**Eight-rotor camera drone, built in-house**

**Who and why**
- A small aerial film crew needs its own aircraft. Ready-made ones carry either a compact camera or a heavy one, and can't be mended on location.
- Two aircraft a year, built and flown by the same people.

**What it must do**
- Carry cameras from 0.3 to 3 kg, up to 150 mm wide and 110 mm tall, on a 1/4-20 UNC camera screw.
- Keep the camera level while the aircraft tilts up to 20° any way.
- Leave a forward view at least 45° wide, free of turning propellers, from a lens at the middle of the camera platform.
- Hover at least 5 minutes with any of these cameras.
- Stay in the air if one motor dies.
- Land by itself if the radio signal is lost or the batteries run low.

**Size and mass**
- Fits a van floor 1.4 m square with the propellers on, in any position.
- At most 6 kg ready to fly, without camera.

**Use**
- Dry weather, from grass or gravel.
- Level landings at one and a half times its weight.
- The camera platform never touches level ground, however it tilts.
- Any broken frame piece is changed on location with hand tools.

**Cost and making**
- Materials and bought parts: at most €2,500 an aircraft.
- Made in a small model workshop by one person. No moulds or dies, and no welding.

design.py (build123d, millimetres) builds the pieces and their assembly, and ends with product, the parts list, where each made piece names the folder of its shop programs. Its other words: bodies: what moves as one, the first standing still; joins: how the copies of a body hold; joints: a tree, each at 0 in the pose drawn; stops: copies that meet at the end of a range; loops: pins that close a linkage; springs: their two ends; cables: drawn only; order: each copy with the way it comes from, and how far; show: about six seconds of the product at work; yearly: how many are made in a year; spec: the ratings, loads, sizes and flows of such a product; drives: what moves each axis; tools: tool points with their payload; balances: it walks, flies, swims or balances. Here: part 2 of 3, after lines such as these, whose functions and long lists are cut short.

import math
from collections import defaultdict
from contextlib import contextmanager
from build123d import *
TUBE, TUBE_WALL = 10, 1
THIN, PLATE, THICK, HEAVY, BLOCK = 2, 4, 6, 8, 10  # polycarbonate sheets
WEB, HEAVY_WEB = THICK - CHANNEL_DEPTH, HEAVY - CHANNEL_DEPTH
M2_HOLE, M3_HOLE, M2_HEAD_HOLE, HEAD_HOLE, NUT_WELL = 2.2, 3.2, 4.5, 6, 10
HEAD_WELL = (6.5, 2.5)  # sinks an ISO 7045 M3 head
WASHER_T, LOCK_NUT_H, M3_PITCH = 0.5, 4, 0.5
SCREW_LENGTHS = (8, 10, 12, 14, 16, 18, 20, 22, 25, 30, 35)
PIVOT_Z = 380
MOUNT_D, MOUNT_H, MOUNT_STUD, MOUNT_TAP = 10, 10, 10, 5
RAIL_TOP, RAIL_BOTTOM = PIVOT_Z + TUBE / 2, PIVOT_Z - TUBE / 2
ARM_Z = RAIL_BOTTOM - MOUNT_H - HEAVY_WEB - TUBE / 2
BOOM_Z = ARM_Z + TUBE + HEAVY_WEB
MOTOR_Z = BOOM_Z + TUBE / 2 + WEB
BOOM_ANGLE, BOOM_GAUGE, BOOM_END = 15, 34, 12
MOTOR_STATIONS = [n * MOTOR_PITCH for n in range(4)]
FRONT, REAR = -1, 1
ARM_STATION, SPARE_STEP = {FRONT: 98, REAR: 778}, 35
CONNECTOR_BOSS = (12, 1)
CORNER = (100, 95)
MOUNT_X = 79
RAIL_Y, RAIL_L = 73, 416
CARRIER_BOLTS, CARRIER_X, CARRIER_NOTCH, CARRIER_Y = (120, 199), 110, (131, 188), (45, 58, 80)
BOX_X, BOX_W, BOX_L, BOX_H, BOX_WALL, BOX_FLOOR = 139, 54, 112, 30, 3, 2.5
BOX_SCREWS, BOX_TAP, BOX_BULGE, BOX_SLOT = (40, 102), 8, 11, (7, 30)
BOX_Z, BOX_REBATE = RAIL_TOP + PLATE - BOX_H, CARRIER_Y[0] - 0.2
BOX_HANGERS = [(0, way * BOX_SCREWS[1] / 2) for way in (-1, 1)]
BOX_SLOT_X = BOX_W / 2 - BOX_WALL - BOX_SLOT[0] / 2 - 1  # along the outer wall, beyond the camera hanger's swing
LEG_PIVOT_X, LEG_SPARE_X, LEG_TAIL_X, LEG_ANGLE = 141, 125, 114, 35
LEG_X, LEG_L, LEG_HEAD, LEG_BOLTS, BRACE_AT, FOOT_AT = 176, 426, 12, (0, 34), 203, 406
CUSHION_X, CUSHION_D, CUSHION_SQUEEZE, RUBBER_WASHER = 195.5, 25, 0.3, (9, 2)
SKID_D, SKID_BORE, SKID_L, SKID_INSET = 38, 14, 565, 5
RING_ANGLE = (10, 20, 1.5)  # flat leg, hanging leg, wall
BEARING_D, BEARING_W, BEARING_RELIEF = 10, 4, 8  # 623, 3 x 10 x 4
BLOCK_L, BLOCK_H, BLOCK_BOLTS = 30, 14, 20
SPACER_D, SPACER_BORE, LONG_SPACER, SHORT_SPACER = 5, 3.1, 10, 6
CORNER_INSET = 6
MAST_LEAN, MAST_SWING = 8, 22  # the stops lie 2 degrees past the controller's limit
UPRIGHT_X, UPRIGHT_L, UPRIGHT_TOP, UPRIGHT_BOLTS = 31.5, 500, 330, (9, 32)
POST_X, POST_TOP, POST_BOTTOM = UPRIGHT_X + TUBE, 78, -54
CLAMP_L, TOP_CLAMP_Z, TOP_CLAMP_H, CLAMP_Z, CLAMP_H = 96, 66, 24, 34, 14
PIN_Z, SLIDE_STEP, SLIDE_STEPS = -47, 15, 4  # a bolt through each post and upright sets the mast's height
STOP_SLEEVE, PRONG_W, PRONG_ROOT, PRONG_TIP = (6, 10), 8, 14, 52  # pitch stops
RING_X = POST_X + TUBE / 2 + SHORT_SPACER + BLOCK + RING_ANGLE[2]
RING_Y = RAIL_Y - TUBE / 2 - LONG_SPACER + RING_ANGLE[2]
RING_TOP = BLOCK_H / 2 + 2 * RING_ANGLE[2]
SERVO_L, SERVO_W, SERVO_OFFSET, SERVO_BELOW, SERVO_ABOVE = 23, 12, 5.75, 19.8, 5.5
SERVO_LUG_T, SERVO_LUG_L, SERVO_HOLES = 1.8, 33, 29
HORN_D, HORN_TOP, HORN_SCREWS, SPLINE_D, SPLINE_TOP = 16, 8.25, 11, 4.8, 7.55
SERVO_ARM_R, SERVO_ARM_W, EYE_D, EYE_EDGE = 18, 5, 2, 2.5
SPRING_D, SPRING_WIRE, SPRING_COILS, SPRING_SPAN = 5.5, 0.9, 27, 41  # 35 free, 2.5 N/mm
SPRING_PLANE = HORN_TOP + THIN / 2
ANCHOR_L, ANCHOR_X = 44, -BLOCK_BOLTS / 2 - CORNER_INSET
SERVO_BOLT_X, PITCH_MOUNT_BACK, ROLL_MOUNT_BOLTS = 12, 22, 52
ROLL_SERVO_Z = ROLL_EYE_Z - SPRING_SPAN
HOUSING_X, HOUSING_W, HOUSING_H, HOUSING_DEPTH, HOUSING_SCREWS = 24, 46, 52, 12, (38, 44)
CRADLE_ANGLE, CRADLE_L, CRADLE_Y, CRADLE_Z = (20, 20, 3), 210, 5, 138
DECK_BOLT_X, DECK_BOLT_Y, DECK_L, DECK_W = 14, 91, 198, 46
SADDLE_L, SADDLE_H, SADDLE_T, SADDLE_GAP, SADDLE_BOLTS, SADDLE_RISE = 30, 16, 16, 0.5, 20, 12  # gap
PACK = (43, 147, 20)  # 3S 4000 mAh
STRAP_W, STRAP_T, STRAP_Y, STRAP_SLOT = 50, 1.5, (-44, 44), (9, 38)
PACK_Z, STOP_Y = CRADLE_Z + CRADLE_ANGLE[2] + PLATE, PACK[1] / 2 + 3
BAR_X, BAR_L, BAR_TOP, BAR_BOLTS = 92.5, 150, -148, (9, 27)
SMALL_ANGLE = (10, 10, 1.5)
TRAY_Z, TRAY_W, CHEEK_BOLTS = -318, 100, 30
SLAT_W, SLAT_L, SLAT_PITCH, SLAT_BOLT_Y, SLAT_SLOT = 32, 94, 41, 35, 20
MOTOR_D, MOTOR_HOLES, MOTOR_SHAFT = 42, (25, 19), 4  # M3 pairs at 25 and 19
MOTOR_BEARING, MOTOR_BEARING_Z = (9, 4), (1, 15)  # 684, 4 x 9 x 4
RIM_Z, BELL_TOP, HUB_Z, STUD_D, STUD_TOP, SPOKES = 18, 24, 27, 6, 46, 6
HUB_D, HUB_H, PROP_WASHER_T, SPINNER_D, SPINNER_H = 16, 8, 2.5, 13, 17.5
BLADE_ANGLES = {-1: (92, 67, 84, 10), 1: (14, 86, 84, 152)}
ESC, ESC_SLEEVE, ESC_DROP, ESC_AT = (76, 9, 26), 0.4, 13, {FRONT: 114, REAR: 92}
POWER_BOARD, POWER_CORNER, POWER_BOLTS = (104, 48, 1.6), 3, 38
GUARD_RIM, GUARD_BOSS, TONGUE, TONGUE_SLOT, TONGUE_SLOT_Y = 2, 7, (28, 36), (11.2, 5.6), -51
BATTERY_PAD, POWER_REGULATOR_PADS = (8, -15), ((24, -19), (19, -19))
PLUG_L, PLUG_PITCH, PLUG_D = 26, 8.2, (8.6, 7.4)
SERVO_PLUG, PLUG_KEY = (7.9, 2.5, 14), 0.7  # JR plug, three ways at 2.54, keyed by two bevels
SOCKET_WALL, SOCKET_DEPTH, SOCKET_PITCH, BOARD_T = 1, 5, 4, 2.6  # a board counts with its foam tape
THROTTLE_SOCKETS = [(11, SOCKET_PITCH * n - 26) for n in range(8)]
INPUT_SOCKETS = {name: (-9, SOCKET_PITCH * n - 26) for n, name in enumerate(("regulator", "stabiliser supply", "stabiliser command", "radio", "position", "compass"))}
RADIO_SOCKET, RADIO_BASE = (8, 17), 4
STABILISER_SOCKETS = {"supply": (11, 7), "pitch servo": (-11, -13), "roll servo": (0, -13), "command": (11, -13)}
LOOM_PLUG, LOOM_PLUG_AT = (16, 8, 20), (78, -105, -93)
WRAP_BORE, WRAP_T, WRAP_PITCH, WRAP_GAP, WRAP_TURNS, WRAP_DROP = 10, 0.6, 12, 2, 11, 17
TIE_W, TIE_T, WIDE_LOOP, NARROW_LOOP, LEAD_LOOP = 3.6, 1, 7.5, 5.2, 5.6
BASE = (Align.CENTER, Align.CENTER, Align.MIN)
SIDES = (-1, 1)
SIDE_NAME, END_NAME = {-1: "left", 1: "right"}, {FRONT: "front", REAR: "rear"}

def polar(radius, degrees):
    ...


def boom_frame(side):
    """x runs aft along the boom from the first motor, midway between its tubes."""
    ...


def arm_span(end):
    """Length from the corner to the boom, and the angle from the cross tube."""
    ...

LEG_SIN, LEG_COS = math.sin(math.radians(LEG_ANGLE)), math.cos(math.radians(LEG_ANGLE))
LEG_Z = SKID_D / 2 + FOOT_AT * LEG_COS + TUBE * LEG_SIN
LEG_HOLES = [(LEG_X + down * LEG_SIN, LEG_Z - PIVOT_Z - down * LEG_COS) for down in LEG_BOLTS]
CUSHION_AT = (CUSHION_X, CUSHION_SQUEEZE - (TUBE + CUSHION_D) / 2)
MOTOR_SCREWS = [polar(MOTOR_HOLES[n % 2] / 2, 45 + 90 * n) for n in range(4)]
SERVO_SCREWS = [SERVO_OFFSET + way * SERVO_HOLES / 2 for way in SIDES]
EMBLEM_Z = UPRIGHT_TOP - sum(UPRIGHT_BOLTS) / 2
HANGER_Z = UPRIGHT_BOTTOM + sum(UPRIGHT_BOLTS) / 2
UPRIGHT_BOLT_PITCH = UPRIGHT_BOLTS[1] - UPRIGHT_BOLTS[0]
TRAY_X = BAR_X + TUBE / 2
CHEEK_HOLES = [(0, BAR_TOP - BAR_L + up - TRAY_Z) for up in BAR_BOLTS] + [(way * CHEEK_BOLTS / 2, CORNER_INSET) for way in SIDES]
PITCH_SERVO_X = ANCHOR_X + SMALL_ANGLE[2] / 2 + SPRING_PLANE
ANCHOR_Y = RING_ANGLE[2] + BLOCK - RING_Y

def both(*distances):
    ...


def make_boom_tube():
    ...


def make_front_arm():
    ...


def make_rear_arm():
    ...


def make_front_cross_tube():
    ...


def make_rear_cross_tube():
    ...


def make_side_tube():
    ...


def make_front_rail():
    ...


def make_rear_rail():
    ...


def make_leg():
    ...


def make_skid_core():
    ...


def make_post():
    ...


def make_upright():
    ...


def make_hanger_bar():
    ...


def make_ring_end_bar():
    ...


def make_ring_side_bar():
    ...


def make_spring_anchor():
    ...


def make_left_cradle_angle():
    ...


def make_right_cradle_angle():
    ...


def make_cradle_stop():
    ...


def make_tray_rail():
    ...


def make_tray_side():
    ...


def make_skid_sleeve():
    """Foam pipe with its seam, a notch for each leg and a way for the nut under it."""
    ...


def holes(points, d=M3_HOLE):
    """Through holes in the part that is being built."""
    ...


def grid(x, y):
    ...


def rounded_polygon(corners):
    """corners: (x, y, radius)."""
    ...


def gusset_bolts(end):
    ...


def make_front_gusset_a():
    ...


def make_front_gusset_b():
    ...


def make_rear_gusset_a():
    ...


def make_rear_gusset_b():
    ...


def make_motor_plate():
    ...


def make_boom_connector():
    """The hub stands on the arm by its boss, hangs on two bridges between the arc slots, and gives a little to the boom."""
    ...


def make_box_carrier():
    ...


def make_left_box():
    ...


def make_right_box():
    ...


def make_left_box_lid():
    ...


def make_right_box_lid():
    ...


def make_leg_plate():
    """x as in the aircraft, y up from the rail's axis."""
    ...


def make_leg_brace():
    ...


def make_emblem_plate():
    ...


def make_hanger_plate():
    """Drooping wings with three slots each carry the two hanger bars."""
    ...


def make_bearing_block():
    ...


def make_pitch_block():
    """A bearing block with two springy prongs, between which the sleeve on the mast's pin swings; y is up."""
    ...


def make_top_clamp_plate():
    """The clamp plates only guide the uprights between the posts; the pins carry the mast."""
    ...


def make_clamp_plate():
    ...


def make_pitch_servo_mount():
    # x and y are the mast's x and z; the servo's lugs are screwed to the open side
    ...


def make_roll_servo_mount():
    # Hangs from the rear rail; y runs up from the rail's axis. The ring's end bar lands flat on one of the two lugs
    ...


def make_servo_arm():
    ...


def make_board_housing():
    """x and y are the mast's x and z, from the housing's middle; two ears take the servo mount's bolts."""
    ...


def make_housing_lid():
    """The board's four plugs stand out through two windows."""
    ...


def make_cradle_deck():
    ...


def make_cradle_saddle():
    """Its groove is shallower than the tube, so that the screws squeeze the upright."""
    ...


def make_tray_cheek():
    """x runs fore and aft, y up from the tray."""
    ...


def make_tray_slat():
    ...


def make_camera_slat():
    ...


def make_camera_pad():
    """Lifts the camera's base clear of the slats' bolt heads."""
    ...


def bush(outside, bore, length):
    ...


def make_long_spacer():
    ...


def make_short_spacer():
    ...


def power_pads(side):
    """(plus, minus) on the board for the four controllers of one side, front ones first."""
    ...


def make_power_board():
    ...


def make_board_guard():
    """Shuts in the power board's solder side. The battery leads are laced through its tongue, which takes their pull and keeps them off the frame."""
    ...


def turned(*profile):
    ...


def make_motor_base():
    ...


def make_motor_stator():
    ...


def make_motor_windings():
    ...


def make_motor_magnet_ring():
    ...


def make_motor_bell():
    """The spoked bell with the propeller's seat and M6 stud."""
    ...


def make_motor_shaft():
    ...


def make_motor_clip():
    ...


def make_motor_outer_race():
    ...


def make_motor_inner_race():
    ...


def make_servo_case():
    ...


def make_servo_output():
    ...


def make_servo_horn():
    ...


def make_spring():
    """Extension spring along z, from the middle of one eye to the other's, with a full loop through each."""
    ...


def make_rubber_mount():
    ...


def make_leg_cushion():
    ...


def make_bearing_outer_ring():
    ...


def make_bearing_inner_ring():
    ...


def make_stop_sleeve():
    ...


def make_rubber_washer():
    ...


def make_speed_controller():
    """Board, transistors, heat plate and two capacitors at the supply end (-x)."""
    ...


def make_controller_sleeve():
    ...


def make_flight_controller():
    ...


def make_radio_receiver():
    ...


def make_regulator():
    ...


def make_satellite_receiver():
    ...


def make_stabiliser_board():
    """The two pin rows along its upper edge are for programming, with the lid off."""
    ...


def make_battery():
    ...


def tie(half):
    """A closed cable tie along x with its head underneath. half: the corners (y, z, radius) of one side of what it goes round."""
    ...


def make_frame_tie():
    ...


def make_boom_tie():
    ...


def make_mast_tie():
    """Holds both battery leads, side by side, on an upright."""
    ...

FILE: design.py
def make_controller_tie():
    """Over the arm, and round the controller on each of its flanks."""
    radius, flank = 2 + ESC_SLEEVE, TUBE / 2 + ESC[1]
    across, down = ESC[1] - radius, TUBE / 2 - (ESC[2] / 2 - ESC_DROP - radius)
    slope = math.atan2(down, across) - math.asin(radius / math.hypot(across, down))
    return tie([(flank, -ESC[2] / 2 - ESC_DROP, radius), (flank, TUBE / 2 - ESC[1] * math.tan(slope), radius), (TUBE / 2, TUBE / 2, 0.1)])


def make_battery_strap():
    """Hook-and-loop strap round the cradle and both packs; z = 0 is the cradle's underside."""
    x, shoulder, top = UPRIGHT_X - TUBE / 2, CRADLE_ANGLE[1], PACK_Z - CRADLE_Z + 2 * PACK[2]
    inside = [(x, 0, 0.1), (x, shoulder, 5), (PACK[0] / 2 + 0.1, top, 2.5)]
    outside = [(x + STRAP_T, -STRAP_T, STRAP_T), (x + STRAP_T, shoulder, 5), (PACK[0] / 2 + STRAP_T, top + STRAP_T, 4)]
    with BuildPart() as part:
        with BuildSketch(Plane.XZ):
            for half, mode in ((outside, Mode.ADD), (inside, Mode.SUBTRACT)):
                add(rounded_polygon(half + [(-a, b, r) for a, b, r in half[::-1]]), mode=mode)
        extrude(amount=STRAP_W / 2, both=True)
        with Locations((0, 0, top + STRAP_T)):
            Box(PACK[0] - 8, STRAP_W, STRAP_T, align=BASE)  # the overlap
        with Locations((0, 0, top)):
            Box(*STRAP_SLOT, 4 * STRAP_T, mode=Mode.SUBTRACT)
    return part.part


# ---------------------------------------------------------------- standard parts

PAN_HEADS, SOCKET_HEADS = {2: (4, 1.6), 3: (5.6, 2.4)}, {2: (3.8, 2, 1.5), 3: (5.5, 3, 2.5)}


def make_pan_screw(d, length):
    across, height = PAN_HEADS[d]
    with BuildPart() as part:
        add(turned((0, -length), (d / 2, -length), (d / 2, 0), (across / 2, 0), (across / 2, 0.45 * height), (0.41 * across, 0.8 * height), (0.28 * across, height), (0, height)))
        with Locations((0, 0, height)):
            Box(d, d / 4, height, mode=Mode.SUBTRACT)
            Box(d / 4, d, height, mode=Mode.SUBTRACT)
    return part.part


def make_socket_screw(d, length):
    across, height, key = SOCKET_HEADS[d]
    with BuildPart() as part:
        add(turned((0, -length), (d / 2, -length), (d / 2, 0), (across / 2, 0), (across / 2, height), (0, height)))
        with BuildSketch(Plane.XY.offset(height)):
            RegularPolygon(key / 2, 6, major_radius=False)
        extrude(amount=-0.55 * height, mode=Mode.SUBTRACT)
    return part.part


def make_lock_nut():
    flats, height = 5.5, 2.4
    with BuildPart() as part:
        with BuildSketch():
            RegularPolygon(flats / 2, 6, major_radius=False)
        extrude(amount=height)
        with Locations((0, 0, height)):
            Cone(2.6, 2.2, LOCK_NUT_H - height, align=BASE)
        holes([(0, 0)], 3)
    return part.part


def make_washer():
    return bush(7, M3_HOLE, WASHER_T)


# ---------------------------------------------------------------- where each copy goes, and in which order

places, bodies, joins, order = defaultdict(list), defaultdict(list, frame=[]), [], []
benches = [order]
X, Y, Z = Vector(1, 0, 0), Vector(0, 1, 0), Vector(0, 0, 1)
WORLD, RING = Location(), Pos(0, 0, PIVOT_Z)
MAST = RING * Rot(-MAST_LEAN, 0, 0)
FLIP = Rot(180, 0, 0)


def at(origin, z=Z, x=None):
    return Plane(origin, x_dir=x or (Y if abs(z.X) > 0.9 else X), z_dir=z).location


def point(frame, *local):
    return (frame * Pos(*local)).position


def way(frame, direction=Z):
    return point(frame, *direction) - frame.position


def listed(vector):
    return [round(value, 6) for value in vector]


def copy(kind, where, body="frame"):
    places[kind].append(where)
    bodies[body].append(f"{kind}-{len(places[kind])}")
    return bodies[body][-1]


def step(names, origin, travel=30, **more):
    benches[-1].append({"put": list(names), "from": listed(origin), "travel": travel, **more})


def fit(kind, where, origin=None, body="frame", travel=30):
    """One copy, brought from its own +z unless another way is given."""
    name = copy(kind, where, body)
    step([name], origin or way(where), travel)
    return name


def tied(kind, wheres, body="frame"):
    names = [copy(kind, where, body) for where in wheres]
    benches[-1].append({"put": names, "in_place": "tied"})
    return names


@contextmanager
def aside(name, origin, travel):
    """What is built on the bench first, and then brought to its place."""
    benches.append([])
    yield
    steps = benches.pop()
    benches[-1].append({"group": name, "steps": steps})
    step(["@" + name], origin, travel)


def fit_all(kind, seats, body="frame", travel=8):
    """Copies that all come from the same side."""
    names = [copy(kind, seat, body) for seat in seats]
    step(names, way(seats[0]), travel)
    return names


RINGS = {None: 0, "Washer": WASHER_T, "Rubber washer": RUBBER_WASHER[1], "Stop sleeve": STOP_SLEEVE[1]}


def screws(family, length, seats, body="frame", under=None):
    """M3 screws; what lies under their heads is threaded on at the bench."""
    kind, heads = f"{family} M3x{length}", [seat * Pos(0, 0, RINGS[under]) for seat in seats]
    if not under:
        return fit_all(kind, heads, body, length + 2)
    with aside(f"{kind.lower()} from {len(places[kind]) + 1}", way(seats[0]), length + 2):
        fit_all(kind, heads, body)
        step([copy(under, seat, body) for seat in seats], -way(seats[0]), length + 2)


def bolt(seats, grip, body="frame", under=None, over=None):
    """M3 bolts that pass right through their lock nuts; a seat's +z points out of the face that the head bears on."""
    length = next(size for size in SCREW_LENGTHS if size >= RINGS[under] + grip + RINGS[over] + LOCK_NUT_H + M3_PITCH)
    screws("Screw", length, seats, body, under)
    if over:
        fit_all(over, [seat * Pos(0, 0, -grip) * FLIP for seat in seats], body, 10)
    fit_all("Lock nut", [seat * Pos(0, 0, -grip - RINGS[over]) * FLIP for seat in seats], body, 10)


def plug_in(board, where, sockets, body="frame", base=BOARD_T):
    """A lead's plug in each socket of a board."""
    seats = [where * Pos(x, y, base + SOCKET_WALL) for x, y in sockets]
    joins.extend([name, board, "press"] for name in fit_all("Servo plug", seats, body, SERVO_PLUG[2]))


def arm_frame(side, end):
    """x runs out along the arm from the corner."""
    across, along = polar(1, arm_span(end)[1])
    return at((side * CORNER[0], end * CORNER[1], ARM_Z), Z, Vector(side * across, end * along, 0))


def leg_frame(side, y):
    """x runs down the leg from its upper bolt, z out of its outer face."""
    return at((side * LEG_X, y, LEG_Z), Vector(side * LEG_COS, 0, LEG_SIN), Vector(side * LEG_SIN, 0, -LEG_COS))


CORNERS = [(side, end) for end in SIDES for side in SIDES]
SANDWICH = TUBE + 2 * PLATE
POWER = at((0, CORNER[1], ARM_Z - TUBE / 2 - THICK), -Z, X)
PITCH_SERVO = MAST * at((PITCH_SERVO_X, 0, 0), -X, Z)
PITCH_HORN = RING * at((PITCH_SERVO_X, 0, 0), -X, Z)
ROLL_SERVO = RING * at((0, RAIL_Y - TUBE / 2, ROLL_SERVO_Z), -Y, X)
HOUSING = MAST * at((HOUSING_X, -SANDWICH / 2, 0), -Y, X)
BOXES = {side: Location((side * BOX_X, 0, BOX_Z), (0, 0, 90 - side * 90)) for side in SIDES}
# The red radio receiver and the compass lie in the left box, far from the regulator and the loop of the battery lead
BOX_CONTENTS = {-1: {"Radio receiver": (-1, -8), "Satellite receiver": (4, 34)}, 1: {"Regulator": (-9, -33), "Flight controller": (5, 14)}}
rotors, springs, servos, links = {}, [], {}, {}


def build_centre_frame():
    def gusset_copy(side, end, upper):
        hand = side * end * (-1 if upper else 1)
        height = (TUBE / 2 + HEAVY_WEB) * (1 if upper else -1)
        where = Location((side * CORNER[0], end * CORNER[1], ARM_Z + height), (0, 0, 90 - side * 90)) * (FLIP if upper else WORLD)
        return copy(f"{END_NAME[end].title()} gusset {'A' if hand > 0 else 'B'}", where)

    step([gusset_copy(side, end, False) for side, end in CORNERS], Z)
    fit("Front cross tube", Pos(0, -CORNER[1], ARM_Z))
    fit("Rear cross tube", Pos(0, CORNER[1], ARM_Z))
    fit_all("Side tube", [at((x, 0, ARM_Z), Z, Y) for x in both(CORNER[0])])
    for kind, end in (("Front arm", FRONT), ("Rear arm", REAR)):
        fit_all(kind, [arm_frame(side, end) for side in SIDES])
    for n, (side, end) in enumerate(CORNERS, 1):
        with aside(f"upper gusset {n}", Z, 30):
            step([gusset_copy(side, end, True)], Z)
            foot = Pos(side * MOUNT_X, end * RAIL_Y, RAIL_BOTTOM - MOUNT_H)
            fit("Rubber mount", foot)
            fit("Lock nut", foot * Pos(0, 0, -HEAVY_WEB) * FLIP)
    seats = [at((side * (CORNER[0] + x), end * (CORNER[1] + y), ARM_Z - TUBE / 2 - HEAVY_WEB), -Z) for side, end in CORNERS for x, y in gusset_bolts(end)]
    bolt(seats, TUBE + 2 * HEAVY_WEB, under="Washer", over="Washer")
    with aside("power board", -Z, 30):
        fit("Board guard", POWER * Pos(0, 0, -THICK))
        fit("Power board", POWER)
    bolt([POWER * Pos(x, 0, POWER_BOARD[2]) for x in both(POWER_BOLTS / 2)], POWER_BOARD[2] + THICK + TUBE)


def build_motor(side, n):
    """The leads of motors 1 and 3 point aft, those of 2 and 4 forward: toward the arm that feeds them."""
    name = f"{SIDE_NAME[side]} rotor {n + 1}"
    seat = boom_frame(side) * Pos(MOTOR_STATIONS[n], 0, MOTOR_Z - BOOM_Z)
    fixed, turning = seat * Rot(0, 0, 180 * n), Location(seat.position, (0, 0, BLADE_ANGLES[side][n]))
    still = [copy(kind, fixed) for kind in ("Motor base", "Motor stator", "Motor windings")]
    sense = side * (-1) ** n
    moving = [copy(kind, turning, name) for kind in ("Motor bell" if sense > 0 else "Left-hand motor bell", "Motor magnet ring", "Motor shaft")]
    for z in MOTOR_BEARING_Z:
        still.append(copy("Motor outer race", fixed * Pos(0, 0, z)))
        moving.append(copy("Motor inner race", turning * Pos(0, 0, z), name))
    moving.append(copy("Motor clip", turning * Pos(0, 0, MOTOR_BEARING_Z[0]), name))
    step(still + moving, Z)
    fit_all("Socket screw M3x10", [fixed * Pos(x, y, -THICK) * FLIP for x, y in MOTOR_SCREWS], travel=14)
    rotors[name] = {"at": turning, "sense": sense, "by": [still[0], moving[0]]}


def build_boom(side):
    boom = boom_frame(side)
    gauge = both(BOOM_GAUGE / 2)
    with aside(f"{SIDE_NAME[side]} boom", Z, 40):
        fit_all("Boom tube", [boom * Pos(0, y, 0) for y in gauge])
        step([copy("Boom connector", boom * Location((s, 0, -TUBE / 2 - HEAVY_WEB), (0, 0, 90))) for s in ARM_STATION.values()], -Z)
        under = TUBE / 2 + HEAVY_WEB - CONNECTOR_BOSS[1] - HEAD_WELL[1]
        bolt([boom * Pos(s, y, -under) * FLIP for s in ARM_STATION.values() for y in gauge], under + TUBE / 2, over="Washer")
        step([copy("Motor plate", boom * at((s, 0, TUBE / 2 + WEB), -Z, Y)) for s in MOTOR_STATIONS], Z)
        bolt([boom * Pos(s, y, TUBE / 2 + WEB) for s in MOTOR_STATIONS for y in gauge], TUBE + WEB)
        for n in range(len(MOTOR_STATIONS)):
            build_motor(side, n)
    bolt([boom * Pos(s, 0, ARM_Z - TUBE / 2 - BOOM_Z) * FLIP for s in ARM_STATION.values()], TUBE + HEAVY, over="Washer")


def build_servo(name, case, horn, body, origin):
    servos[name] = [copy("Servo case", case, body), copy("Servo output", horn, name)]
    step(servos[name], origin)


def build_servo_arm(name, horn):
    fit("Servo horn", horn, body=name, travel=6)
    fit("Servo arm", horn * Pos(0, 0, HORN_TOP), body=name, travel=6)
    fit_all("Screw M2x4", [horn * Pos(x, 0, HORN_TOP + THIN) for x in both(HORN_SCREWS / 2)], name, 6)
    fit("Screw M2x6", horn * Pos(0, 0, HORN_TOP + THIN), body=name, travel=8)


def build_rail(end):
    """A rail comes onto the ring with its pivot bolt, and the long spacer already on the bolt."""
    head = RING * at((0, end * (RAIL_Y + TUBE / 2), 0), end * Y)
    with aside(f"{END_NAME[end]} rail", end * Y, 40):
        fit(f"{END_NAME[end].title()} rail", Pos(0, end * RAIL_Y, PIVOT_Z))
        step([copy("Box carrier", at((0, 0, RAIL_TOP + PLATE * (side != end)), side * end * Z, side * X)) for side in SIDES], Z)
        for x, grip in zip(CARRIER_BOLTS, (TUBE, TUBE_WALL)):
            bolt([at((side * x, end * RAIL_Y, RAIL_TOP - grip), -Z) for side in SIDES], grip + PLATE, over="Washer")
        if end == REAR:
            mount = RING * at((0, RAIL_Y - TUBE / 2, 0), -Y, X)
            fit("Roll servo mount", mount)
            bolt([mount * Pos(x, 0, PLATE) for x in both(ROLL_MOUNT_BOLTS / 2)], PLATE + TUBE)
        fit("Screw M3x35", head, travel=40)
        fit("Long spacer", head * Pos(0, 0, -TUBE) * FLIP)
    inside = head * Pos(0, 0, -TUBE - LONG_SPACER - BEARING_W) * FLIP
    fit("Short spacer", inside, travel=13)
    fit("Lock nut", inside * Pos(0, 0, SHORT_SPACER), travel=7)


def fit_bearing(block, seat, inner_body):
    rings = [copy("Bearing outer ring", seat, "ring"), copy("Bearing inner ring", seat, inner_body)]
    step(rings, way(seat), 10)
    joins.append([rings[0], block, "press"])


def build_pitch_pivot(side):
    """A post with its pivot bolt, bearing and side bar of the ring, drawn up while the key still reaches the bolt's head."""
    wall, start, out = RING_ANGLE[2], POST_X + TUBE / 2, RING * at((0, 0, 0), side * X, Y)
    fit("Post", MAST * at((side * POST_X, 0, 0), side * X, Z), body="mast")
    fit("Socket screw M3x30", MAST * at((side * (start - TUBE_WALL), 0, 0), -side * X), body="mast", travel=45)
    fit("Short spacer", out * Pos(0, 0, start), body="mast", travel=35)
    with aside(f"{SIDE_NAME[side]} ring bar", side * X, 30):
        seat = RING * at((side * (RING_X - wall), 0, 0), -side * X, -side * Y)
        block = fit("Pitch block", seat, body="ring")
        fit_bearing(block, seat * Pos(0, 0, BLOCK - BEARING_W), "mast")
        fit("Ring side bar", RING * at((side * RING_X, 0, RING_TOP - wall), -Z, -side * Y), side * X, "ring")
        bolt([seat * Pos(x, 0, BLOCK) for x in both(BLOCK_BOLTS / 2)], BLOCK + wall, "ring")
    fit("Long spacer", out * Pos(0, 0, start + SHORT_SPACER + BEARING_W), body="mast")
    fit("Lock nut", out * Pos(0, 0, start + SHORT_SPACER + BEARING_W + LONG_SPACER), body="mast")


def build_mast_core():
    front, back = (lambda x, z, out=out: MAST * at((x, out * TUBE / 2, z), out * Y, X) for out in SIDES)
    with aside("pitch servo", way(MAST, Y), 30):
        fit("Pitch servo mount", MAST * at((0, TUBE / 2, 0), -Y, X), body="mast")
        build_servo("pitch servo", PITCH_SERVO, PITCH_HORN, "mast", -X)
        fit_all("Screw M2x8", [PITCH_SERVO * Pos(x, 0, 0) for x in SERVO_SCREWS], "mast", 10)
        build_servo_arm("pitch servo", PITCH_HORN)
    for face in (front, back):
        fit_all("Clamp plate", [face(0, z) for z in both(CLAMP_Z)], "mast")
    with aside("board housing", way(HOUSING), 30):
        housing = fit("Board housing", HOUSING, body="mast")
        board = fit("Stabiliser board", HOUSING * Pos(0, 0, BOX_FLOOR), body="mast")
        joins.append([board, housing, "glue"])  # double-sided foam tape
        fit("Housing lid", HOUSING * Pos(0, 0, HOUSING_DEPTH), body="mast")
        fit_all("Screw M2x8", [HOUSING * Pos(x, y, HOUSING_DEPTH + THIN) for x, y in grid(*HOUSING_SCREWS)], "mast", 10)
        plug_in(board, HOUSING * Pos(0, 0, BOX_FLOOR), STABILISER_SOCKETS.values(), "mast")
    bolt([HOUSING * Pos(SERVO_BOLT_X - HOUSING_X, z, HOUSING_DEPTH) for z in both(CLAMP_Z)], HOUSING_DEPTH + SANDWICH, "mast")
    for side in SIDES:
        fit("Upright", MAST * at((side * UPRIGHT_X, 0, 0), X, Z), side * X, "mast")
        with aside(f"{SIDE_NAME[side]} post", side * X, 30):
            build_pitch_pivot(side)
    for face in (front, back):
        fit("Top clamp plate", face(0, TOP_CLAMP_Z), body="mast")
    bolt([front(x, z) * Pos(0, 0, PLATE) for x in both(POST_X) for z in both(CLAMP_Z)], SANDWICH, "mast", "Washer", "Washer")
    bolt([front(x, TOP_CLAMP_Z) * Pos(0, 0, THICK) for x in both(POST_X)], TUBE + 2 * THICK, "mast", "Washer", "Washer")
    for side in SIDES:
        bolt([MAST * at((side * (POST_X + TUBE / 2), 0, PIN_Z), side * X)], 2 * TUBE, "mast", "Stop sleeve")


def build_ring_ends():
    wall = RING_ANGLE[2]
    for end in SIDES:
        with aside(f"{END_NAME[end]} ring bar", end * Y, 30):
            seat = RING * at((0, end * (RING_Y - wall - BLOCK), 0), end * Y, X)
            block = fit("Bearing block", seat, body="ring")
            fit_bearing(block, seat * Pos(0, 0, BLOCK - BEARING_W), "frame")
            fit("Ring end bar", RING * at((0, end * RING_Y, RING_TOP), -Z, end * X), end * Y, "ring")
            heads = [seat * Pos(x, 0, BLOCK + wall) for x in both(BLOCK_BOLTS / 2)]
            if end == FRONT:
                fit("Spring anchor", RING * at((ANCHOR_X, ANCHOR_Y, 0), Y, Z), body="ring")
                bolt([heads.pop(0)], BLOCK + wall + SMALL_ANGLE[2], "ring")
            bolt(heads, BLOCK + wall, "ring")
    bolt([RING * Pos(x, y, RING_TOP) for x, y in grid(2 * (RING_X - CORNER_INSET), 2 * (RING_Y - CORNER_INSET))], 2 * wall, "ring")


def build_inner_frame():
    with aside("inner frame", Z, 240):
        build_mast_core()
        build_ring_ends()
        for end in SIDES:
            build_rail(end)
    fit_all("Screw M3x14", [Pos(side * MOUNT_X, end * RAIL_Y, RAIL_TOP) for side, end in CORNERS], travel=16)
    build_servo("roll servo", ROLL_SERVO, ROLL_SERVO, "frame", Y)
    fit_all("Screw M2x6", [ROLL_SERVO * Pos(x, 0, -SERVO_LUG_T) * FLIP for x in SERVO_SCREWS], travel=10)
    build_servo_arm("roll servo", ROLL_SERVO)
    for name, horn, pull in (("pitch servo", PITCH_HORN, -Y), ("roll servo", ROLL_SERVO, Z)):
        for x in both(SERVO_ARM_R):
            eye = point(horn, x, 0, SPRING_PLANE)
            ends = listed(eye), listed(eye + pull * SPRING_SPAN)
            spring = copy("Spring", at(eye, pull, way(horn)), name if x < 0 else f"{name} spring")
            benches[-1].append({"put": [spring], "in_place": "opened"})
            if x < 0:
                springs.append({"copy": spring, "from": [name, ends[0]], "to": ["ring", ends[1]]})
            else:
                links[name] = (*ends, listed(way(horn)))


def build_landing_gear(side):
    label = SIDE_NAME[side]
    on_leg = lambda y, down, out: leg_frame(side, y) * Pos(down, 0, out)
    middle = on_leg(0, FOOT_AT, -TUBE)
    skid = at(middle.position, way(middle), side * Y)
    with aside(f"{label} landing gear", way(middle, X), 60):
        fit("Skid core", skid)
        fit("Skid sleeve", skid, Y, travel=SKID_L)
        for y in both(RAIL_Y):
            fit("Leg", leg_frame(side, y))
        bolt([on_leg(y, FOOT_AT, TUBE / 2) for y in both(RAIL_Y)], 2 * TUBE)
        fit("Leg brace", on_leg(0, BRACE_AT, TUBE / 2) * Rot(0, 0, 90))
        bolt([on_leg(y, BRACE_AT, TUBE / 2 + PLATE) for y in both(RAIL_Y)], TUBE + PLATE, under="Washer")
        for y in both(RAIL_Y):
            face = lambda x, z, out: at((side * x, y + out * SANDWICH / 2, PIVOT_Z + z), out * Y)
            for out in SIDES:
                fit("Leg plate", at((0, y + out * (TUBE + PLATE) / 2 + side * PLATE / 2, PIVOT_Z), -side * Y, side * X), out * Y, travel=10)
            bolt([face(x, z, FRONT) for x, z in LEG_HOLES], SANDWICH, under="Washer", over="Washer")
            fit("Leg cushion", at((side * CUSHION_X, y, PIVOT_Z + CUSHION_AT[1]), Y), side * X)
            bolt([face(*CUSHION_AT, REAR)], SANDWICH, under="Washer", over="Rubber washer")
    for end in SIDES:
        bolt([at((side * LEG_PIVOT_X, end * (RAIL_Y + SANDWICH / 2), PIVOT_Z), end * Y)], SANDWICH, under="Washer", over="Washer")


def board_frame(kind):
    side = next(side for side in SIDES if kind in BOX_CONTENTS[side])
    return BOXES[side] * Pos(*BOX_CONTENTS[side][kind], BOX_FLOOR)


def build_box(side):
    """The tub hangs by screws of its own, so that the lid comes off for the plugs."""
    label = SIDE_NAME[side].title()
    with aside(f"{label.lower()} box", -Z, 50):
        tub = fit(f"{label} box", BOXES[side])
        joins.extend([fit(kind, board_frame(kind)), tub, "glue"] for kind in BOX_CONTENTS[side])  # double-sided foam tape
    fit_all("Screw M2x10", [BOXES[side] * Pos(x, y, BOX_H) for x, y in BOX_HANGERS], travel=12)
    if side > 0:
        plug_in("Flight controller-1", board_frame("Flight controller"), [*THROTTLE_SOCKETS, *INPUT_SOCKETS.values()])
    else:
        plug_in("Radio receiver-1", board_frame("Radio receiver"), [RADIO_SOCKET], base=RADIO_BASE)
    fit(f"{label} box lid", BOXES[side] * Pos(0, 0, BOX_H))
    fit_all("Socket screw M2x12", [BOXES[side] * Pos(x, y, BOX_H + THIN) for x, y in grid(*BOX_SCREWS)], travel=14)


def build_hanger():
    seat = lambda x, z, out: MAST * at((x, out * TUBE / 2, z), out * Y, -out * X)
    for height, kind in ((EMBLEM_Z, "Emblem plate"), (HANGER_Z, "Hanger plate")):
        for out in SIDES:
            fit(kind, seat(0, height, out), body="mast")
        bolt([seat(x, height + z, FRONT) * Pos(0, 0, PLATE) for x, z in grid(2 * UPRIGHT_X, UPRIGHT_BOLT_PITCH)], SANDWICH, "mast", "Washer", "Washer")
    wall, up = SMALL_ANGLE[2], way(MAST)
    with aside("camera tray", -up, 50):
        fit_all("Tray rail", [MAST * at((0, end * TRAY_W / 2, TRAY_Z), -Z, end * X) for end in SIDES], "mast")
        fit_all("Tray side", [MAST * at((side * TRAY_X, 0, TRAY_Z), Z, side * Y) for side in SIDES], "mast")
        bolt([MAST * Pos(x, y, TRAY_Z + wall) for x, y in grid(2 * (TRAY_X - CORNER_INSET), TRAY_W - 2 * CORNER_INSET)], 2 * wall, "mast")
        for side in SIDES:
            cheek = MAST * at((side * TRAY_X, 0, TRAY_Z), side * X, side * Y)
            fit("Tray cheek", cheek, body="mast")
            bolt([cheek * Pos(y, z, PLATE) for y, z in CHEEK_HOLES[2:]], PLATE + wall, "mast", under="Washer")
            fit("Hanger bar", MAST * at((side * BAR_X, 0, 0), X, Z), up, "mast")
            bolt([cheek * Pos(y, z, -TUBE) * FLIP for y, z in CHEEK_HOLES[:2]], TUBE + PLATE, "mast", over="Washer")
        for x in (-SLAT_PITCH, 0, SLAT_PITCH):
            for seat_of_slat in (MAST * Pos(x, 0, TRAY_Z), MAST * Pos(x, 0, TRAY_Z - wall) * FLIP):
                fit("Tray slat" if x else "Camera slat", seat_of_slat, body="mast")
            bolt([MAST * at((x, y, TRAY_Z + PLATE)) for y in both(SLAT_BOLT_Y)], 2 * PLATE + wall, "mast", "Washer", "Washer")
        pad = fit("Camera pad", MAST * Pos(0, 0, TRAY_Z + PLATE), body="mast")
        joins.append([pad, "Camera slat-1", "glue"])  # double-sided tape; the camera's screw clamps it too
    bolt([seat(x, BAR_TOP - down, FRONT) * Pos(0, 0, PLATE) for x in both(BAR_X) for down in BAR_BOLTS], SANDWICH, "mast", "Washer", "Washer")

def build_cradle():
    inside, wall, up = UPRIGHT_X - TUBE / 2, CRADLE_ANGLE[2], way(MAST)
    with aside("battery cradle", way(MAST, Y), 150):
        for side, kind in zip(SIDES, ("Left cradle angle", "Right cradle angle")):
            fit(kind, MAST * at((side * inside, CRADLE_Y, CRADLE_Z), Z, side * Y), body="mast")
        fit("Cradle deck", MAST * Pos(0, CRADLE_Y, CRADLE_Z + wall), body="mast")
        fit("Cradle stop", MAST * at((0, -STOP_Y, PACK_Z), Z, -X), body="mast")
        for end in SIDES:
            seats = [MAST * at((x, CRADLE_Y + end * DECK_BOLT_Y, CRADLE_Z), -Z) for x in both(DECK_BOLT_X)]
            bolt(seats, wall + PLATE + wall * (end == FRONT), "mast", over="Washer" if end == REAR else None)
    for side in SIDES:
        back = MAST * at((side * (inside + SADDLE_GAP + SADDLE_T), 0, CRADLE_Z + SADDLE_RISE), side * X, Y)
        fit("Cradle saddle", back * FLIP, side * X, "mast")
        screws("Socket screw", 20, [back * Pos(y, 0, 0) for y in both(SADDLE_BOLTS / 2)], "mast", "Washer")
    packs = [fit("Battery", MAST * Pos(0, 0, PACK_Z + n * PACK[2]), body="mast") for n in range(2)]
    for strap in tied("Battery strap", [MAST * Pos(0, y, CRADLE_Z) for y in STRAP_Y], "mast"):
        joins.extend([strap, held, "tie"] for held in (packs[1], "Left cradle angle-1"))
    joins.append([*packs, "rests"])


ARM_TIES = {FRONT: (187, 403), REAR: (160,)}
BOOM_TIES = {-1: ((60, 1), (210, 1), (735, 1), (862, 1)), 1: ((60, -1), (245, 1), (735, 1), (834, 1))}  # station; outer or inner tube
CROSS_TIES, SIDE_TIES = both(48), (-10, 44)
MAST_TIE_Z, WRAP_AT = 109, sum(ARM_TIES[FRONT]) / 2


def build_controllers():
    for side, end in CORNERS:
        frame, tube_copy = arm_frame(side, end), f"{END_NAME[end].title()} arm-{SIDES.index(side) + 1}"
        sleeves = []
        for y in both((TUBE + ESC[1]) / 2):
            where = frame * Pos(ESC_AT[end], y, -ESC_DROP)
            sleeves.append(copy("Controller sleeve", where))
            step([copy("Speed controller", where), sleeves[-1]], -Z)
        strap, = tied("Controller tie", [frame * Pos(ESC_AT[end], 0, 0)])
        joins.extend([*([strap, sleeve, "tie"] for sleeve in sleeves), [strap, tube_copy, "tie"]])
        joins.extend([name, tube_copy, "tie"] for name in tied("Frame tie", [frame * Pos(x, 0, 0) for x in ARM_TIES[end]]))
    joins.extend([name, "Front cross tube-1", "tie"] for name in tied("Frame tie", [Pos(x, -CORNER[1], ARM_Z) for x in CROSS_TIES]))
    joins.extend([name, "Upright-2", "tie"] for name in tied("Mast tie", [MAST * at((UPRIGHT_X, 0, MAST_TIE_Z), -X, Z)], "mast"))
    for n, side in enumerate(SIDES):
        joins.extend([name, f"Side tube-{n + 1}", "tie"] for name in tied("Frame tie", [at((side * CORNER[0], y, ARM_Z), side * X, Y) for y in SIDE_TIES]))
        for station, outer in BOOM_TIES[side]:
            name, = tied("Boom tie", [boom_frame(side) * Pos(station, -side * outer * BOOM_GAUGE / 2, 0)])
            joins.append([name, f"Boom tube-{2 * n + 1 + (side * outer < 0)}", "tie"])


def build_propellers():
    for name, rotor in rotors.items():
        fit("Anticlockwise propeller" if rotor["sense"] > 0 else "Clockwise propeller", rotor["at"] * Pos(0, 0, HUB_Z), body=name)
        fit("Propeller washer", rotor["at"] * Pos(0, 0, HUB_Z + HUB_H), body=name)
        fit("Spinner nut" if rotor["sense"] > 0 else "Left-hand spinner nut", rotor["at"] * Pos(0, 0, HUB_Z + HUB_H + PROP_WASHER_T), body=name)


build_centre_frame()
build_inner_frame()
for hand in SIDES:
    build_landing_gear(hand)
    build_box(hand)
    build_boom(hand)
build_hanger()
build_cradle()
build_controllers()
build_propellers()

# ---------------------------------------------------------------- wiring

cables = []
RED_WIRE, BLACK_WIRE, ORANGE_WIRE, WHITE_WIRE = "#d8352a rubber", "black rubber", "#d9772e plastic", "#e6ddd0 plastic"
BATTERY_WIRE, POWER_WIRE, PHASE_WIRE, SLEEVED_LEAD, SIGNAL_LEAD = 5.4, 3, 2.2, 2.4, 1.3  # 10, 16 and 18 AWG silicone; servo leads
LOOM_SLEEVE, PAIR_SLEEVE = 5, 11.6
UNDER_GUSSET, PLUG_TOP = ARM_Z - TUBE / 2 - HEAVY_WEB - 7, SOCKET_WALL + SERVO_PLUG[2]
HANGER_BYPASS = (148, 70)  # with the mast pinned high, the hanger swings up under the side tubes and boxes; the leads go round it


def rounded_path(corners, radius):
    """(body, point, direction) along a polyline whose corners are rounded as far as its sides allow."""
    points = [p for _, p in corners]
    sides = [b - a for a, b in zip(points, points[1:])]
    ways = [side.normalized() for side in sides]
    turns = [0, *(math.radians(a.get_angle(b)) for a, b in zip(ways, ways[1:])), 0]
    wanted = [radius * math.tan(turn / 2) for turn in turns]
    room = [min(1, side.length / (a + b + 1e-9)) for side, a, b in zip(sides, wanted, wanted[1:])]
    path = [(*corners[0], ways[0])]
    for n in range(1, len(corners) - 1):
        if turns[n] > 0.01:
            (body, p), before, after = corners[n], ways[n - 1], ways[n]
            reach = wanted[n] * min(room[n - 1], room[n])
            crown = p + (after - before).normalized() * reach * math.tan(turns[n] / 4)
            path += [(body, p - before * reach, before), *[(body, crown, (before + after).normalized())] * (turns[n] > 0.8), (body, p + after * reach, after)]
    path.append((*corners[-1], ways[-1]))
    return [here for here, ahead in zip(path, path[1:]) if (here[1] - ahead[1]).length > 1] + path[-1:]


def on(frame, *points, body="frame"):
    return [(body, point(frame, *p)) for p in points]


def run(d, finish, path):
    cables.append({"d": d, "finish": finish, "through": [[body, [round(v, 2) for v in p], [round(v, 4) for v in ahead]] for body, p, ahead in path]})


def lead(d, finish, corners, radius=14):
    run(d, finish, rounded_path(corners, radius))


def strands(path, count, reach, off):
    """Paths that lie side by side round one path; at its start the first lies toward off."""
    for n in range(count):
        side, strand = off.rotate(Axis((0, 0, 0), path[0][2]), 360 * n / count), []
        for (body, p, ahead), (_, _, before) in zip(path, path[:1] + path):
            side = (side - (before + ahead) * (side.dot(ahead) / (1 + before.dot(ahead)))).normalized()
            strand.append((body, p + side * reach, ahead))
        yield strand


def three_wires(d, finishes, corners, radius):
    path = rounded_path(corners, radius)
    for finish, strand in zip(finishes, strands(path, 3, 0.58 * d, -X if abs(path[0][2].Z) > 0.9 else -Z)):
        run(d, finish, strand)
    return path


def sleeve(d, path, start, end):
    """Black sleeving over the wires of a path, between two of its corners."""
    first, last = (min(range(len(path)), key=lambda n: (path[n][1] - p).length) for _, p in (start, end))
    run(d, BLACK_WIRE, path[first:last + 1])


def servo_lead(corners, radius):
    three_wires(SIGNAL_LEAD / 2, (BLACK_WIRE, RED_WIRE, ORANGE_WIRE), corners, radius)


def wire_motor(side, n):
    end, aft = SIDES[n // 2], SIDES[n % 2]
    arm_at, boom, flank = arm_frame(side, end), boom_frame(side), side * aft
    under, outlet = -(TUBE + NARROW_LOOP) / 2, MOTOR_Z - BOOM_Z + 3.3
    start, y, beside = ESC_AT[end] + ESC[0] / 2, flank * (TUBE + ESC[1]) / 2, flank * 2.5
    first, last = ARM_TIES[end][0], ARM_TIES[end][-1]
    corners = on(arm_at, (start, y, -ESC_DROP), (start + 8, y, -ESC_DROP))
    if end == FRONT:
        corners += on(arm_at, (start + 8, y, -42), (first - 10, flank * 3, -42), (first - 10, beside, under), (first + 10, beside, under))
        corners += on(arm_at, *((WRAP_AT + x, beside, -WRAP_DROP) for x in both(WRAP_TURNS * WRAP_PITCH / 2)))
    bare = len(corners) - (end == FRONT)
    corners += on(arm_at, (last - 8, beside, under), (last + 10, beside, under), (last + 30, flank * 6, under - 16))
    (tie_at, outer), motor = BOOM_TIES[side][n], MOTOR_STATIONS[n]
    y = -side * outer * BOOM_GAUGE / 2
    corners += on(boom, (0.5 * (ARM_STATION[end] + tie_at), y * 0.7, -38), (tie_at - aft * 11, y, under), (tie_at + aft * 9, y, under),
                  (motor - aft * 43, 0, -13), (motor - aft * 34, 0, outlet), (motor - aft * (MOTOR_D / 2 + 1), 0, outlet))
    path = three_wires(PHASE_WIRE, (RED_WIRE, BLACK_WIRE, BLACK_WIRE), corners, 16)
    sleeve(LOOM_SLEEVE, path, corners[bare], corners[-3])


def esc_inlet(side, end, flank, z, low):
    """From under the gusset up to a controller's supply end."""
    x, y = ESC_AT[end] - ESC[0] / 2, flank * (TUBE + ESC[1]) / 2
    return on(arm_frame(side, end), (26, y, low), (x - 7, y, z), (x, y, z))


def along_side_tube(side, inward, up, low):
    """Forward through the two ties on a side tube's inner flank, where the hanger can't pinch a lead."""
    x, z = side * (CORNER[0] - TUBE / 2 - inward), ARM_Z + up
    return on(WORLD, (x, 70, low), (x, 51, z), (x, -44, z), (x, -70, low))


def round_hanger(side, end, n, z):
    """Between a box's slot and a gusset; n is the lead's place."""
    x, y = (size + 1.6 * n for size in HANGER_BYPASS)
    return on(WORLD, (side * x, end * y, z))


def along_cross_tube(n):
    """From right to left through the ties under the front tube; n is the lead's place."""
    y, z = -CORNER[1] + 1.6 * (n % 4 - 1.5), ARM_Z - TUBE / 2 - 1 - 1.6 * (n // 4)
    return on(WORLD, (56, y, z), (-56, y, z), (-68, y, UNDER_GUSSET - 1.6 * (n // 4)))


def out_of_box(side, pin, slot_y, via=(), top=26, depth=16):
    """From a pin on a board up, over and down through the slot in the box's floor."""
    x = BOX_SLOT_X + BOX_BULGE * (side > 0)
    return on(BOXES[side], pin, (*pin[:2], top), *((*p, top) for p in via), (x, slot_y, top), (x, slot_y, -depth))


def on_board(kind, x, y, z):
    """A point of a board, in its box."""
    a, b = {**BOX_CONTENTS[-1], **BOX_CONTENTS[1]}[kind]
    return a + x, b + y, BOX_FLOOR + z


def controller_pin(socket):
    return on_board("Flight controller", *socket, BOARD_T + PLUG_TOP)


def wire_controllers():
    tangle = [[(14, -38), (-8, -38)], [(27, -24), (2, -30)], [(-16, -8), (-4, -24)], [(-2, 14), (20, 24)], [(-2, 2), (4, -16)], [(16, 40), (-12, 40)], [(4, 30), (-14, 26)], [(-4, 22), (-16, 6)]]
    loom = RING * Pos(LOOM_PLUG_AT)
    fit("Loom plug", loom, -Y)
    for k, (side, n) in enumerate((side, n) for side in SIDES for n in range(4)):
        end, flank = SIDES[n // 2], side * SIDES[n % 2]
        for pole, (finish, (x, y)) in enumerate(zip((RED_WIRE, BLACK_WIRE), power_pads(side)[n])):
            drop, low = POWER_BOARD[2] + 12 + 3.5 * pole, -21 - 3.2 * pole
            corners = on(POWER, (x, y, POWER_BOARD[2]), (x, y, drop))
            if end == FRONT:
                forward = along_side_tube(side, 4.6 - 3.05 * n, -0.3 - 3.1 * pole, UNDER_GUSSET - 6 - 3.5 * pole)
                corners += on(POWER, (forward[0][1].X, y, drop + 7)) + forward[1 - n:]
                low -= 14
            else:
                corners += on(POWER, (side * 70, y, drop))
            lead(POWER_WIRE, finish, corners + esc_inlet(side, end, flank, -ESC_DROP - 1 - 3.2 * pole, low), 16)
        finish = WHITE_WIRE if k == 2 else ORANGE_WIRE
        corners = out_of_box(1, controller_pin(THROTTLE_SOCKETS[k]), 1.4 * k - 3, tangle[k], 25 + k % 4)
        if side < 0:
            pin = 3 * n - 4.5
            lead(SIGNAL_LEAD, finish, corners + round_hanger(1, FRONT, n, UNDER_GUSSET + 2) + on(loom, (30 + pin, 16, 49), (20 + pin, 0, -30 + 3 * n), (pin, 0, -30 + 3 * n), (pin, 0, 0)), 8)
            corners = on(loom, (pin, 0, LOOM_PLUG[2]), (pin, 0, LOOM_PLUG[2] + 10)) + along_cross_tube(n)
            if end == REAR:
                corners += on(WORLD, (-88, -90, UNDER_GUSSET - 3)) + along_side_tube(side, 6.8, 1.5 * n - 6.5, UNDER_GUSSET - 5)[::-1]
        else:
            corners += round_hanger(1, end, 4 + n % 2, UNDER_GUSSET + 2)
        lead(SIGNAL_LEAD, finish, corners + esc_inlet(side, end, flank, -ESC_DROP + 3, -17), 7)
        wire_motor(side, n)
    for side in SIDES:
        wrap = copy("Spiral wrap", arm_frame(side, FRONT) * at((WRAP_AT, 0, -WRAP_DROP), X))
        benches[-1].append({"put": [wrap], "in_place": "wound"})


def wire_boxes():
    regulator, satellite = (lambda x: on_board("Regulator", x, 8, 11)), (lambda y: on_board("Satellite receiver", -10.5, y, 9))
    for pole, finish in enumerate((RED_WIRE, BLACK_WIRE)):
        x, y = POWER_REGULATOR_PADS[pole]
        from_board = on(POWER, (x, y, POWER_BOARD[2]), (x, y, 23 + 2 * pole), (100, y, 23 + 2 * pole))
        lead(1.8, finish, from_board + round_hanger(1, REAR, 0, UNDER_GUSSET - 6 - 2 * pole) + out_of_box(1, regulator(3 * pole - 6), 2 * pole - 12.5, top=22, depth=24 + 2 * pole)[::-1], 9)
    start, end = regulator(5), controller_pin(INPUT_SOCKETS["regulator"])
    servo_lead(on(BOXES[1], start, (*start[:2], 25), (*end[:2], 25), end), 5)
    far_ends = {"radio": on_board("Radio receiver", *RADIO_SOCKET, RADIO_BASE + PLUG_TOP), "position": satellite(-2), "compass": satellite(2)}
    for n, (name, pin) in enumerate(far_ends.items()):
        low = UNDER_GUSSET - 2
        across = round_hanger(1, FRONT, 2 - n, low) + on(WORLD, (84, 1.6 * n - 97, low), (68, 1.6 * n - 97, low)) + along_cross_tube(4 + n) + round_hanger(-1, FRONT, 2 - n, low)
        servo_lead(out_of_box(1, controller_pin(INPUT_SOCKETS[name]), 8.5 + 1.7 * n, top=25) + across + out_of_box(-1, pin, 3 * n, depth=22)[::-1], 6)
    trail = on(WORLD, (-200, 30, 300), (-275, 32, 200), (-330, 45, 130), (-385, 50, 56), (-404, -50, 42), (-428, -100, 34), (-445, -136, 0.6), (-500, -184, 0.6), (-440, -225, 0.6),
               (-442, -324, 0.6), (-379, -358, 0.6), (-357, -320, 0.6))
    lead(1, RED_WIRE, out_of_box(-1, on_board("Radio receiver", -8, -12, RADIO_BASE + 7), -10, top=21) + trail, 30)  # the receiver's aerial


def wire_stabiliser():
    """The leads leave their plugs forward; those to the frame arch clear over and under the ring."""
    top = BOX_FLOOR + BOARD_T + PLUG_TOP
    mast = lambda *points: on(MAST, *points, body="mast")
    plug = lambda name, out: on(HOUSING, *((*STABILISER_SOCKETS[name], z) for z in (top, top + out)), body="mast")
    to_box = lambda name, slot_y, depth: out_of_box(1, controller_pin(INPUT_SOCKETS[f"stabiliser {name}"]), slot_y, top=28, depth=depth)[::-1]
    arch = mast((52, -37, 38), (80, -37, 38)) + on(WORLD, (84, -50, PIVOT_Z - 8), (84, -66, UNDER_GUSSET - 16)) + round_hanger(1, FRONT, 0, UNDER_GUSSET - 8)
    lead(SLEEVED_LEAD, BLACK_WIRE, plug("supply", 8) + arch + to_box("supply", -8, 28), 16)
    servo_lead(plug("pitch servo", 5) + mast((6, -34, -50), (10, 16, -50), (10, 16, 0), (10, SERVO_W / 2, 0)), 7)
    servo_lead(plug("roll servo", 5) + mast((18, -34, -53), (14, 20, -53), (12, 30, -100)) + on(ROLL_SERVO, (10, -50, -10), (10, -SERVO_W / 2, -10)), 12)
    loop = mast((35, -37, -50), (6, -45, -110)) + on(RING, (30, -92, -112), (62, -92, -78), (62, -84, -54)) + round_hanger(1, FRONT, 2, UNDER_GUSSET - 10)
    lead(SLEEVED_LEAD, BLACK_WIRE, plug("command", 8) + loop + to_box("command", -5.5, 32), 20)


def wire_batteries():
    """Each pack has its own plug; the harness joins the two in series, so that pulling either cuts the supply.
    Minus crosses the mast beside the series link, and then runs in one sleeve with plus, so that their fields cancel."""
    back, lower, upper = PACK[1] / 2, PACK_Z + 0.7 * PACK[2], PACK_Z + 1.5 * PACK[2]
    left, right = MAST * at((-60, 32, 98), Vector(-0.75, -0.2, 0.65).normalized(), Vector(-0.2, 0.75, 0).normalized()), MAST * at((62, -12, 180))
    minus, plus = both(PLUG_PITCH / 2)
    for plug in (left, right):
        fit("Battery plug", plug, body="mast")
    mast = lambda *points: on(MAST, *points, body="mast")
    harness = lambda plug, x, length: on(plug, (x, 0, 0), (x, 0, -length), body="mast")
    into = lambda plug, x, length: on(plug, (x, 0, PLUG_L + length), (x, 0, PLUG_L), body="mast")

    for x, finish in ((minus, BLACK_WIRE), (plus, RED_WIRE)):
        lead(BATTERY_WIRE, finish, mast((8 + x, back, upper), (8 + x, 104 + x, upper), (58 + x, 82, 206)) + into(right, x, 26), 22)
    lead(BATTERY_WIRE, RED_WIRE, mast((-2, back, lower), (-2, 112, lower + 6), (-84, 88, 172)) + into(left, plus, 30), 22)
    lead(BATTERY_WIRE, BLACK_WIRE, mast((-12, back, lower), (-12, 102, lower + 6), (-76, 78, 168)) + into(left, minus, 24), 20)
    lead(BATTERY_WIRE, RED_WIRE, harness(left, plus, 22) + mast((54, 22, 88), (52, -12, 128)) + harness(right, minus, 24)[::-1], 24)

    pair = on(POWER, (0, TONGUE_SLOT_Y, 0), (0, TONGUE_SLOT_Y, -14), (0, TONGUE_SLOT_Y, -56)) + on(RING, (-84, 112, 30)) + mast((-10, 72, 66), (40, 46, 84), (58, 34, 104))
    path = rounded_path(pair, 40)
    before, behind = ((UPRIGHT_X + (TUBE + LEAD_LOOP) / 2, y) for y in both(LEAD_LOOP / 2))
    to_plug = {1: mast((92, 6, 126), (110, -12, 84), (76, -28, 40), (44, -34, 62), (*before, 94), (*before, 120)) + harness(right, plus, 26)[::-1],
               -1: mast((76, 20, 140), (*behind, 138), (*behind, 86), (36, 40, 74)) + harness(left, minus, 20)[::-1]}
    for side, finish, strand in zip((1, -1), (RED_WIRE, BLACK_WIRE), strands(path, 2, BATTERY_WIRE / 2, X)):
        x, y, slot = side * BATTERY_PAD[0], BATTERY_PAD[1], side * BATTERY_WIRE / 2
        lacing = on(POWER, (x, y, POWER_BOARD[2]), (x, y, 24), (slot, TONGUE_SLOT_Y, 24), (slot, TONGUE_SLOT_Y, 0))
        body, end, ahead = strand[-1]
        run(BATTERY_WIRE, finish, rounded_path(lacing, 18) + strand[1:-1] + rounded_path([(body, end), (body, end + ahead * 10)] + to_plug[side], 34))
    run(PAIR_SLEEVE, BLACK_WIRE, rounded_path(pair[1:], 40))


wire_controllers()
wire_boxes()
wire_stabiliser()
wire_batteries()


def placed(kind, piece):
    return [where * piece for where in places[kind]]


if __name__ == "__main__":
    assembly = Compound(children=[
        *placed("Front gusset A", make_front_gusset_a()),  # Front gusset A
        *placed("Front gusset B", make_front_gusset_b()),  # Front gusset B
        *placed("Rear gusset B", make_rear_gusset_b()),  # Rear gusset B
        *placed("Rear gusset A", make_rear_gusset_a()),  # Rear gusset A
        *placed("Front cross tube", make_front_cross_tube()),  # Front cross tube
        *placed("Rear cross tube", make_rear_cross_tube()),  # Rear cross tube
        *placed("Side tube", make_side_tube()),  # Side tube
        *placed("Front arm", make_front_arm()),  # Front arm
        *placed("Rear arm", make_rear_arm()),  # Rear arm
        *placed("Rubber mount", make_rubber_mount()),  # Rubber mount
        *placed("Board guard", make_board_guard()),  # Board guard
        *placed("Power board", make_power_board()),  # Power board
        *placed("Front rail", make_front_rail()),  # Front rail
        *placed("Box carrier", make_box_carrier()),  # Box carrier
        *placed("Rear rail", make_rear_rail()),  # Rear rail
        *placed("Roll servo mount", make_roll_servo_mount()),  # Roll servo mount
        *placed("Servo case", make_servo_case()),  # Servo case
        *placed("Servo output", make_servo_output()),  # Servo output
        *placed("Servo horn", make_servo_horn()),  # Servo horn
        *placed("Servo arm", make_servo_arm()),  # Servo arm
        *placed("Pitch servo mount", make_pitch_servo_mount()),  # Pitch servo mount
        *placed("Clamp plate", make_clamp_plate()),  # Clamp plate
        *placed("Board housing", make_board_housing()),  # Board housing
        *placed("Stabiliser board", make_stabiliser_board()),  # Stabiliser board
        *placed("Housing lid", make_housing_lid()),  # Housing lid
        *placed("Upright", make_upright()),  # Upright
        *placed("Post", make_post()),  # Post
        *placed("Short spacer", make_short_spacer()),  # Short spacer
        *placed("Bearing block", make_bearing_block()),  # Bearing block
        *placed("Pitch block", make_pitch_block()),  # Pitch block
        *placed("Stop sleeve", make_stop_sleeve()),  # Stop sleeve
        *placed("Bearing outer ring", make_bearing_outer_ring()),  # Bearing outer ring
        *placed("Bearing inner ring", make_bearing_inner_ring()),  # Bearing inner ring
        *placed("Ring side bar", make_ring_side_bar()),  # Ring side bar
        *placed("Long spacer", make_long_spacer()),  # Long spacer
        *placed("Top clamp plate", make_top_clamp_plate()),  # Top clamp plate
        *placed("Ring end bar", make_ring_end_bar()),  # Ring end bar
        *placed("Spring anchor", make_spring_anchor()),  # Spring anchor
        *placed("Spring", make_spring()),  # Spring
        *placed("Skid core", make_skid_core()),  # Skid core
        *placed("Skid sleeve", make_skid_sleeve()),  # Skid sleeve
        *placed("Leg", make_leg()),  # Leg
        *placed("Leg brace", make_leg_brace()),  # Leg brace
        *placed("Leg plate", make_leg_plate()),  # Leg plate
        *placed("Leg cushion", make_leg_cushion()),  # Leg cushion
        *placed("Rubber washer", make_rubber_washer()),  # Rubber washer
        *placed("Left box", make_left_box()),  # Left box
        *placed("Flight controller", make_flight_controller()),  # Flight controller
        *placed("Radio receiver", make_radio_receiver()),  # Radio receiver
        *placed("Left box lid", make_left_box_lid()),  # Left box lid
        *placed("Boom tube", make_boom_tube()),  # Boom tube
        *placed("Boom connector", make_boom_connector()),  # Boom connector
        *placed("Motor plate", make_motor_plate()),  # Motor plate
        *placed("Motor base", make_motor_base()),  # Motor base
        *placed("Motor stator", make_motor_stator()),  # Motor stator
        *placed("Motor windings", make_motor_windings()),  # Motor windings
        *placed("Left-hand motor bell", make_motor_bell()),  # Left-hand motor bell
        *placed("Motor magnet ring", make_motor_magnet_ring()),  # Motor magnet ring
        *placed("Motor shaft", make_motor_shaft()),  # Motor shaft
        *placed("Motor outer race", make_motor_outer_race()),  # Motor outer race
        *placed("Motor inner race", make_motor_inner_race()),  # Motor inner race
        *placed("Motor clip", make_motor_clip()),  # Motor clip
        *placed("Motor bell", make_motor_bell()),  # Motor bell
        *placed("Right box", make_right_box()),  # Right box
        *placed("Regulator", make_regulator()),  # Regulator
        *placed("Satellite receiver", make_satellite_receiver()),  # Satellite receiver
        *placed("Right box lid", make_right_box_lid()),  # Right box lid
        *placed("Emblem plate", make_emblem_plate()),  # Emblem plate
        *placed("Hanger plate", make_hanger_plate()),  # Hanger plate
        *placed("Tray rail", make_tray_rail()),  # Tray rail
        *placed("Tray side", make_tray_side()),  # Tray side
        *placed("Tray cheek", make_tray_cheek()),  # Tray cheek
        *placed("Hanger bar", make_hanger_bar()),  # Hanger bar
        *placed("Tray slat", make_tray_slat()),  # Tray slat
        *placed("Camera slat", make_camera_slat()),  # Camera slat
        *placed("Camera pad", make_camera_pad()),  # Camera pad
        *placed("Left cradle angle", make_left_cradle_angle()),  # Left cradle angle
        *placed("Right cradle angle", make_right_cradle_angle()),  # Right cradle angle
        *placed("Cradle deck", make_cradle_deck()),  # Cradle deck
        *placed("Cradle stop", make_cradle_stop()),  # Cradle stop
        *placed("Cradle saddle", make_cradle_saddle()),  # Cradle saddle
        *placed("Battery", make_battery()),  # Battery
        *placed("Battery strap", make_battery_strap()),  # Battery strap
        *placed("Controller sleeve", make_controller_sleeve()),  # Controller sleeve
        *placed("Speed controller", make_speed_controller()),  # Speed controller
        *placed("Controller tie", make_controller_tie()),  # Controller tie
        *placed("Frame tie", make_frame_tie()),  # Frame tie
        *placed("Mast tie", make_mast_tie()),  # Mast tie
        *placed("Boom tie", make_boom_tie()),  # Boom tie
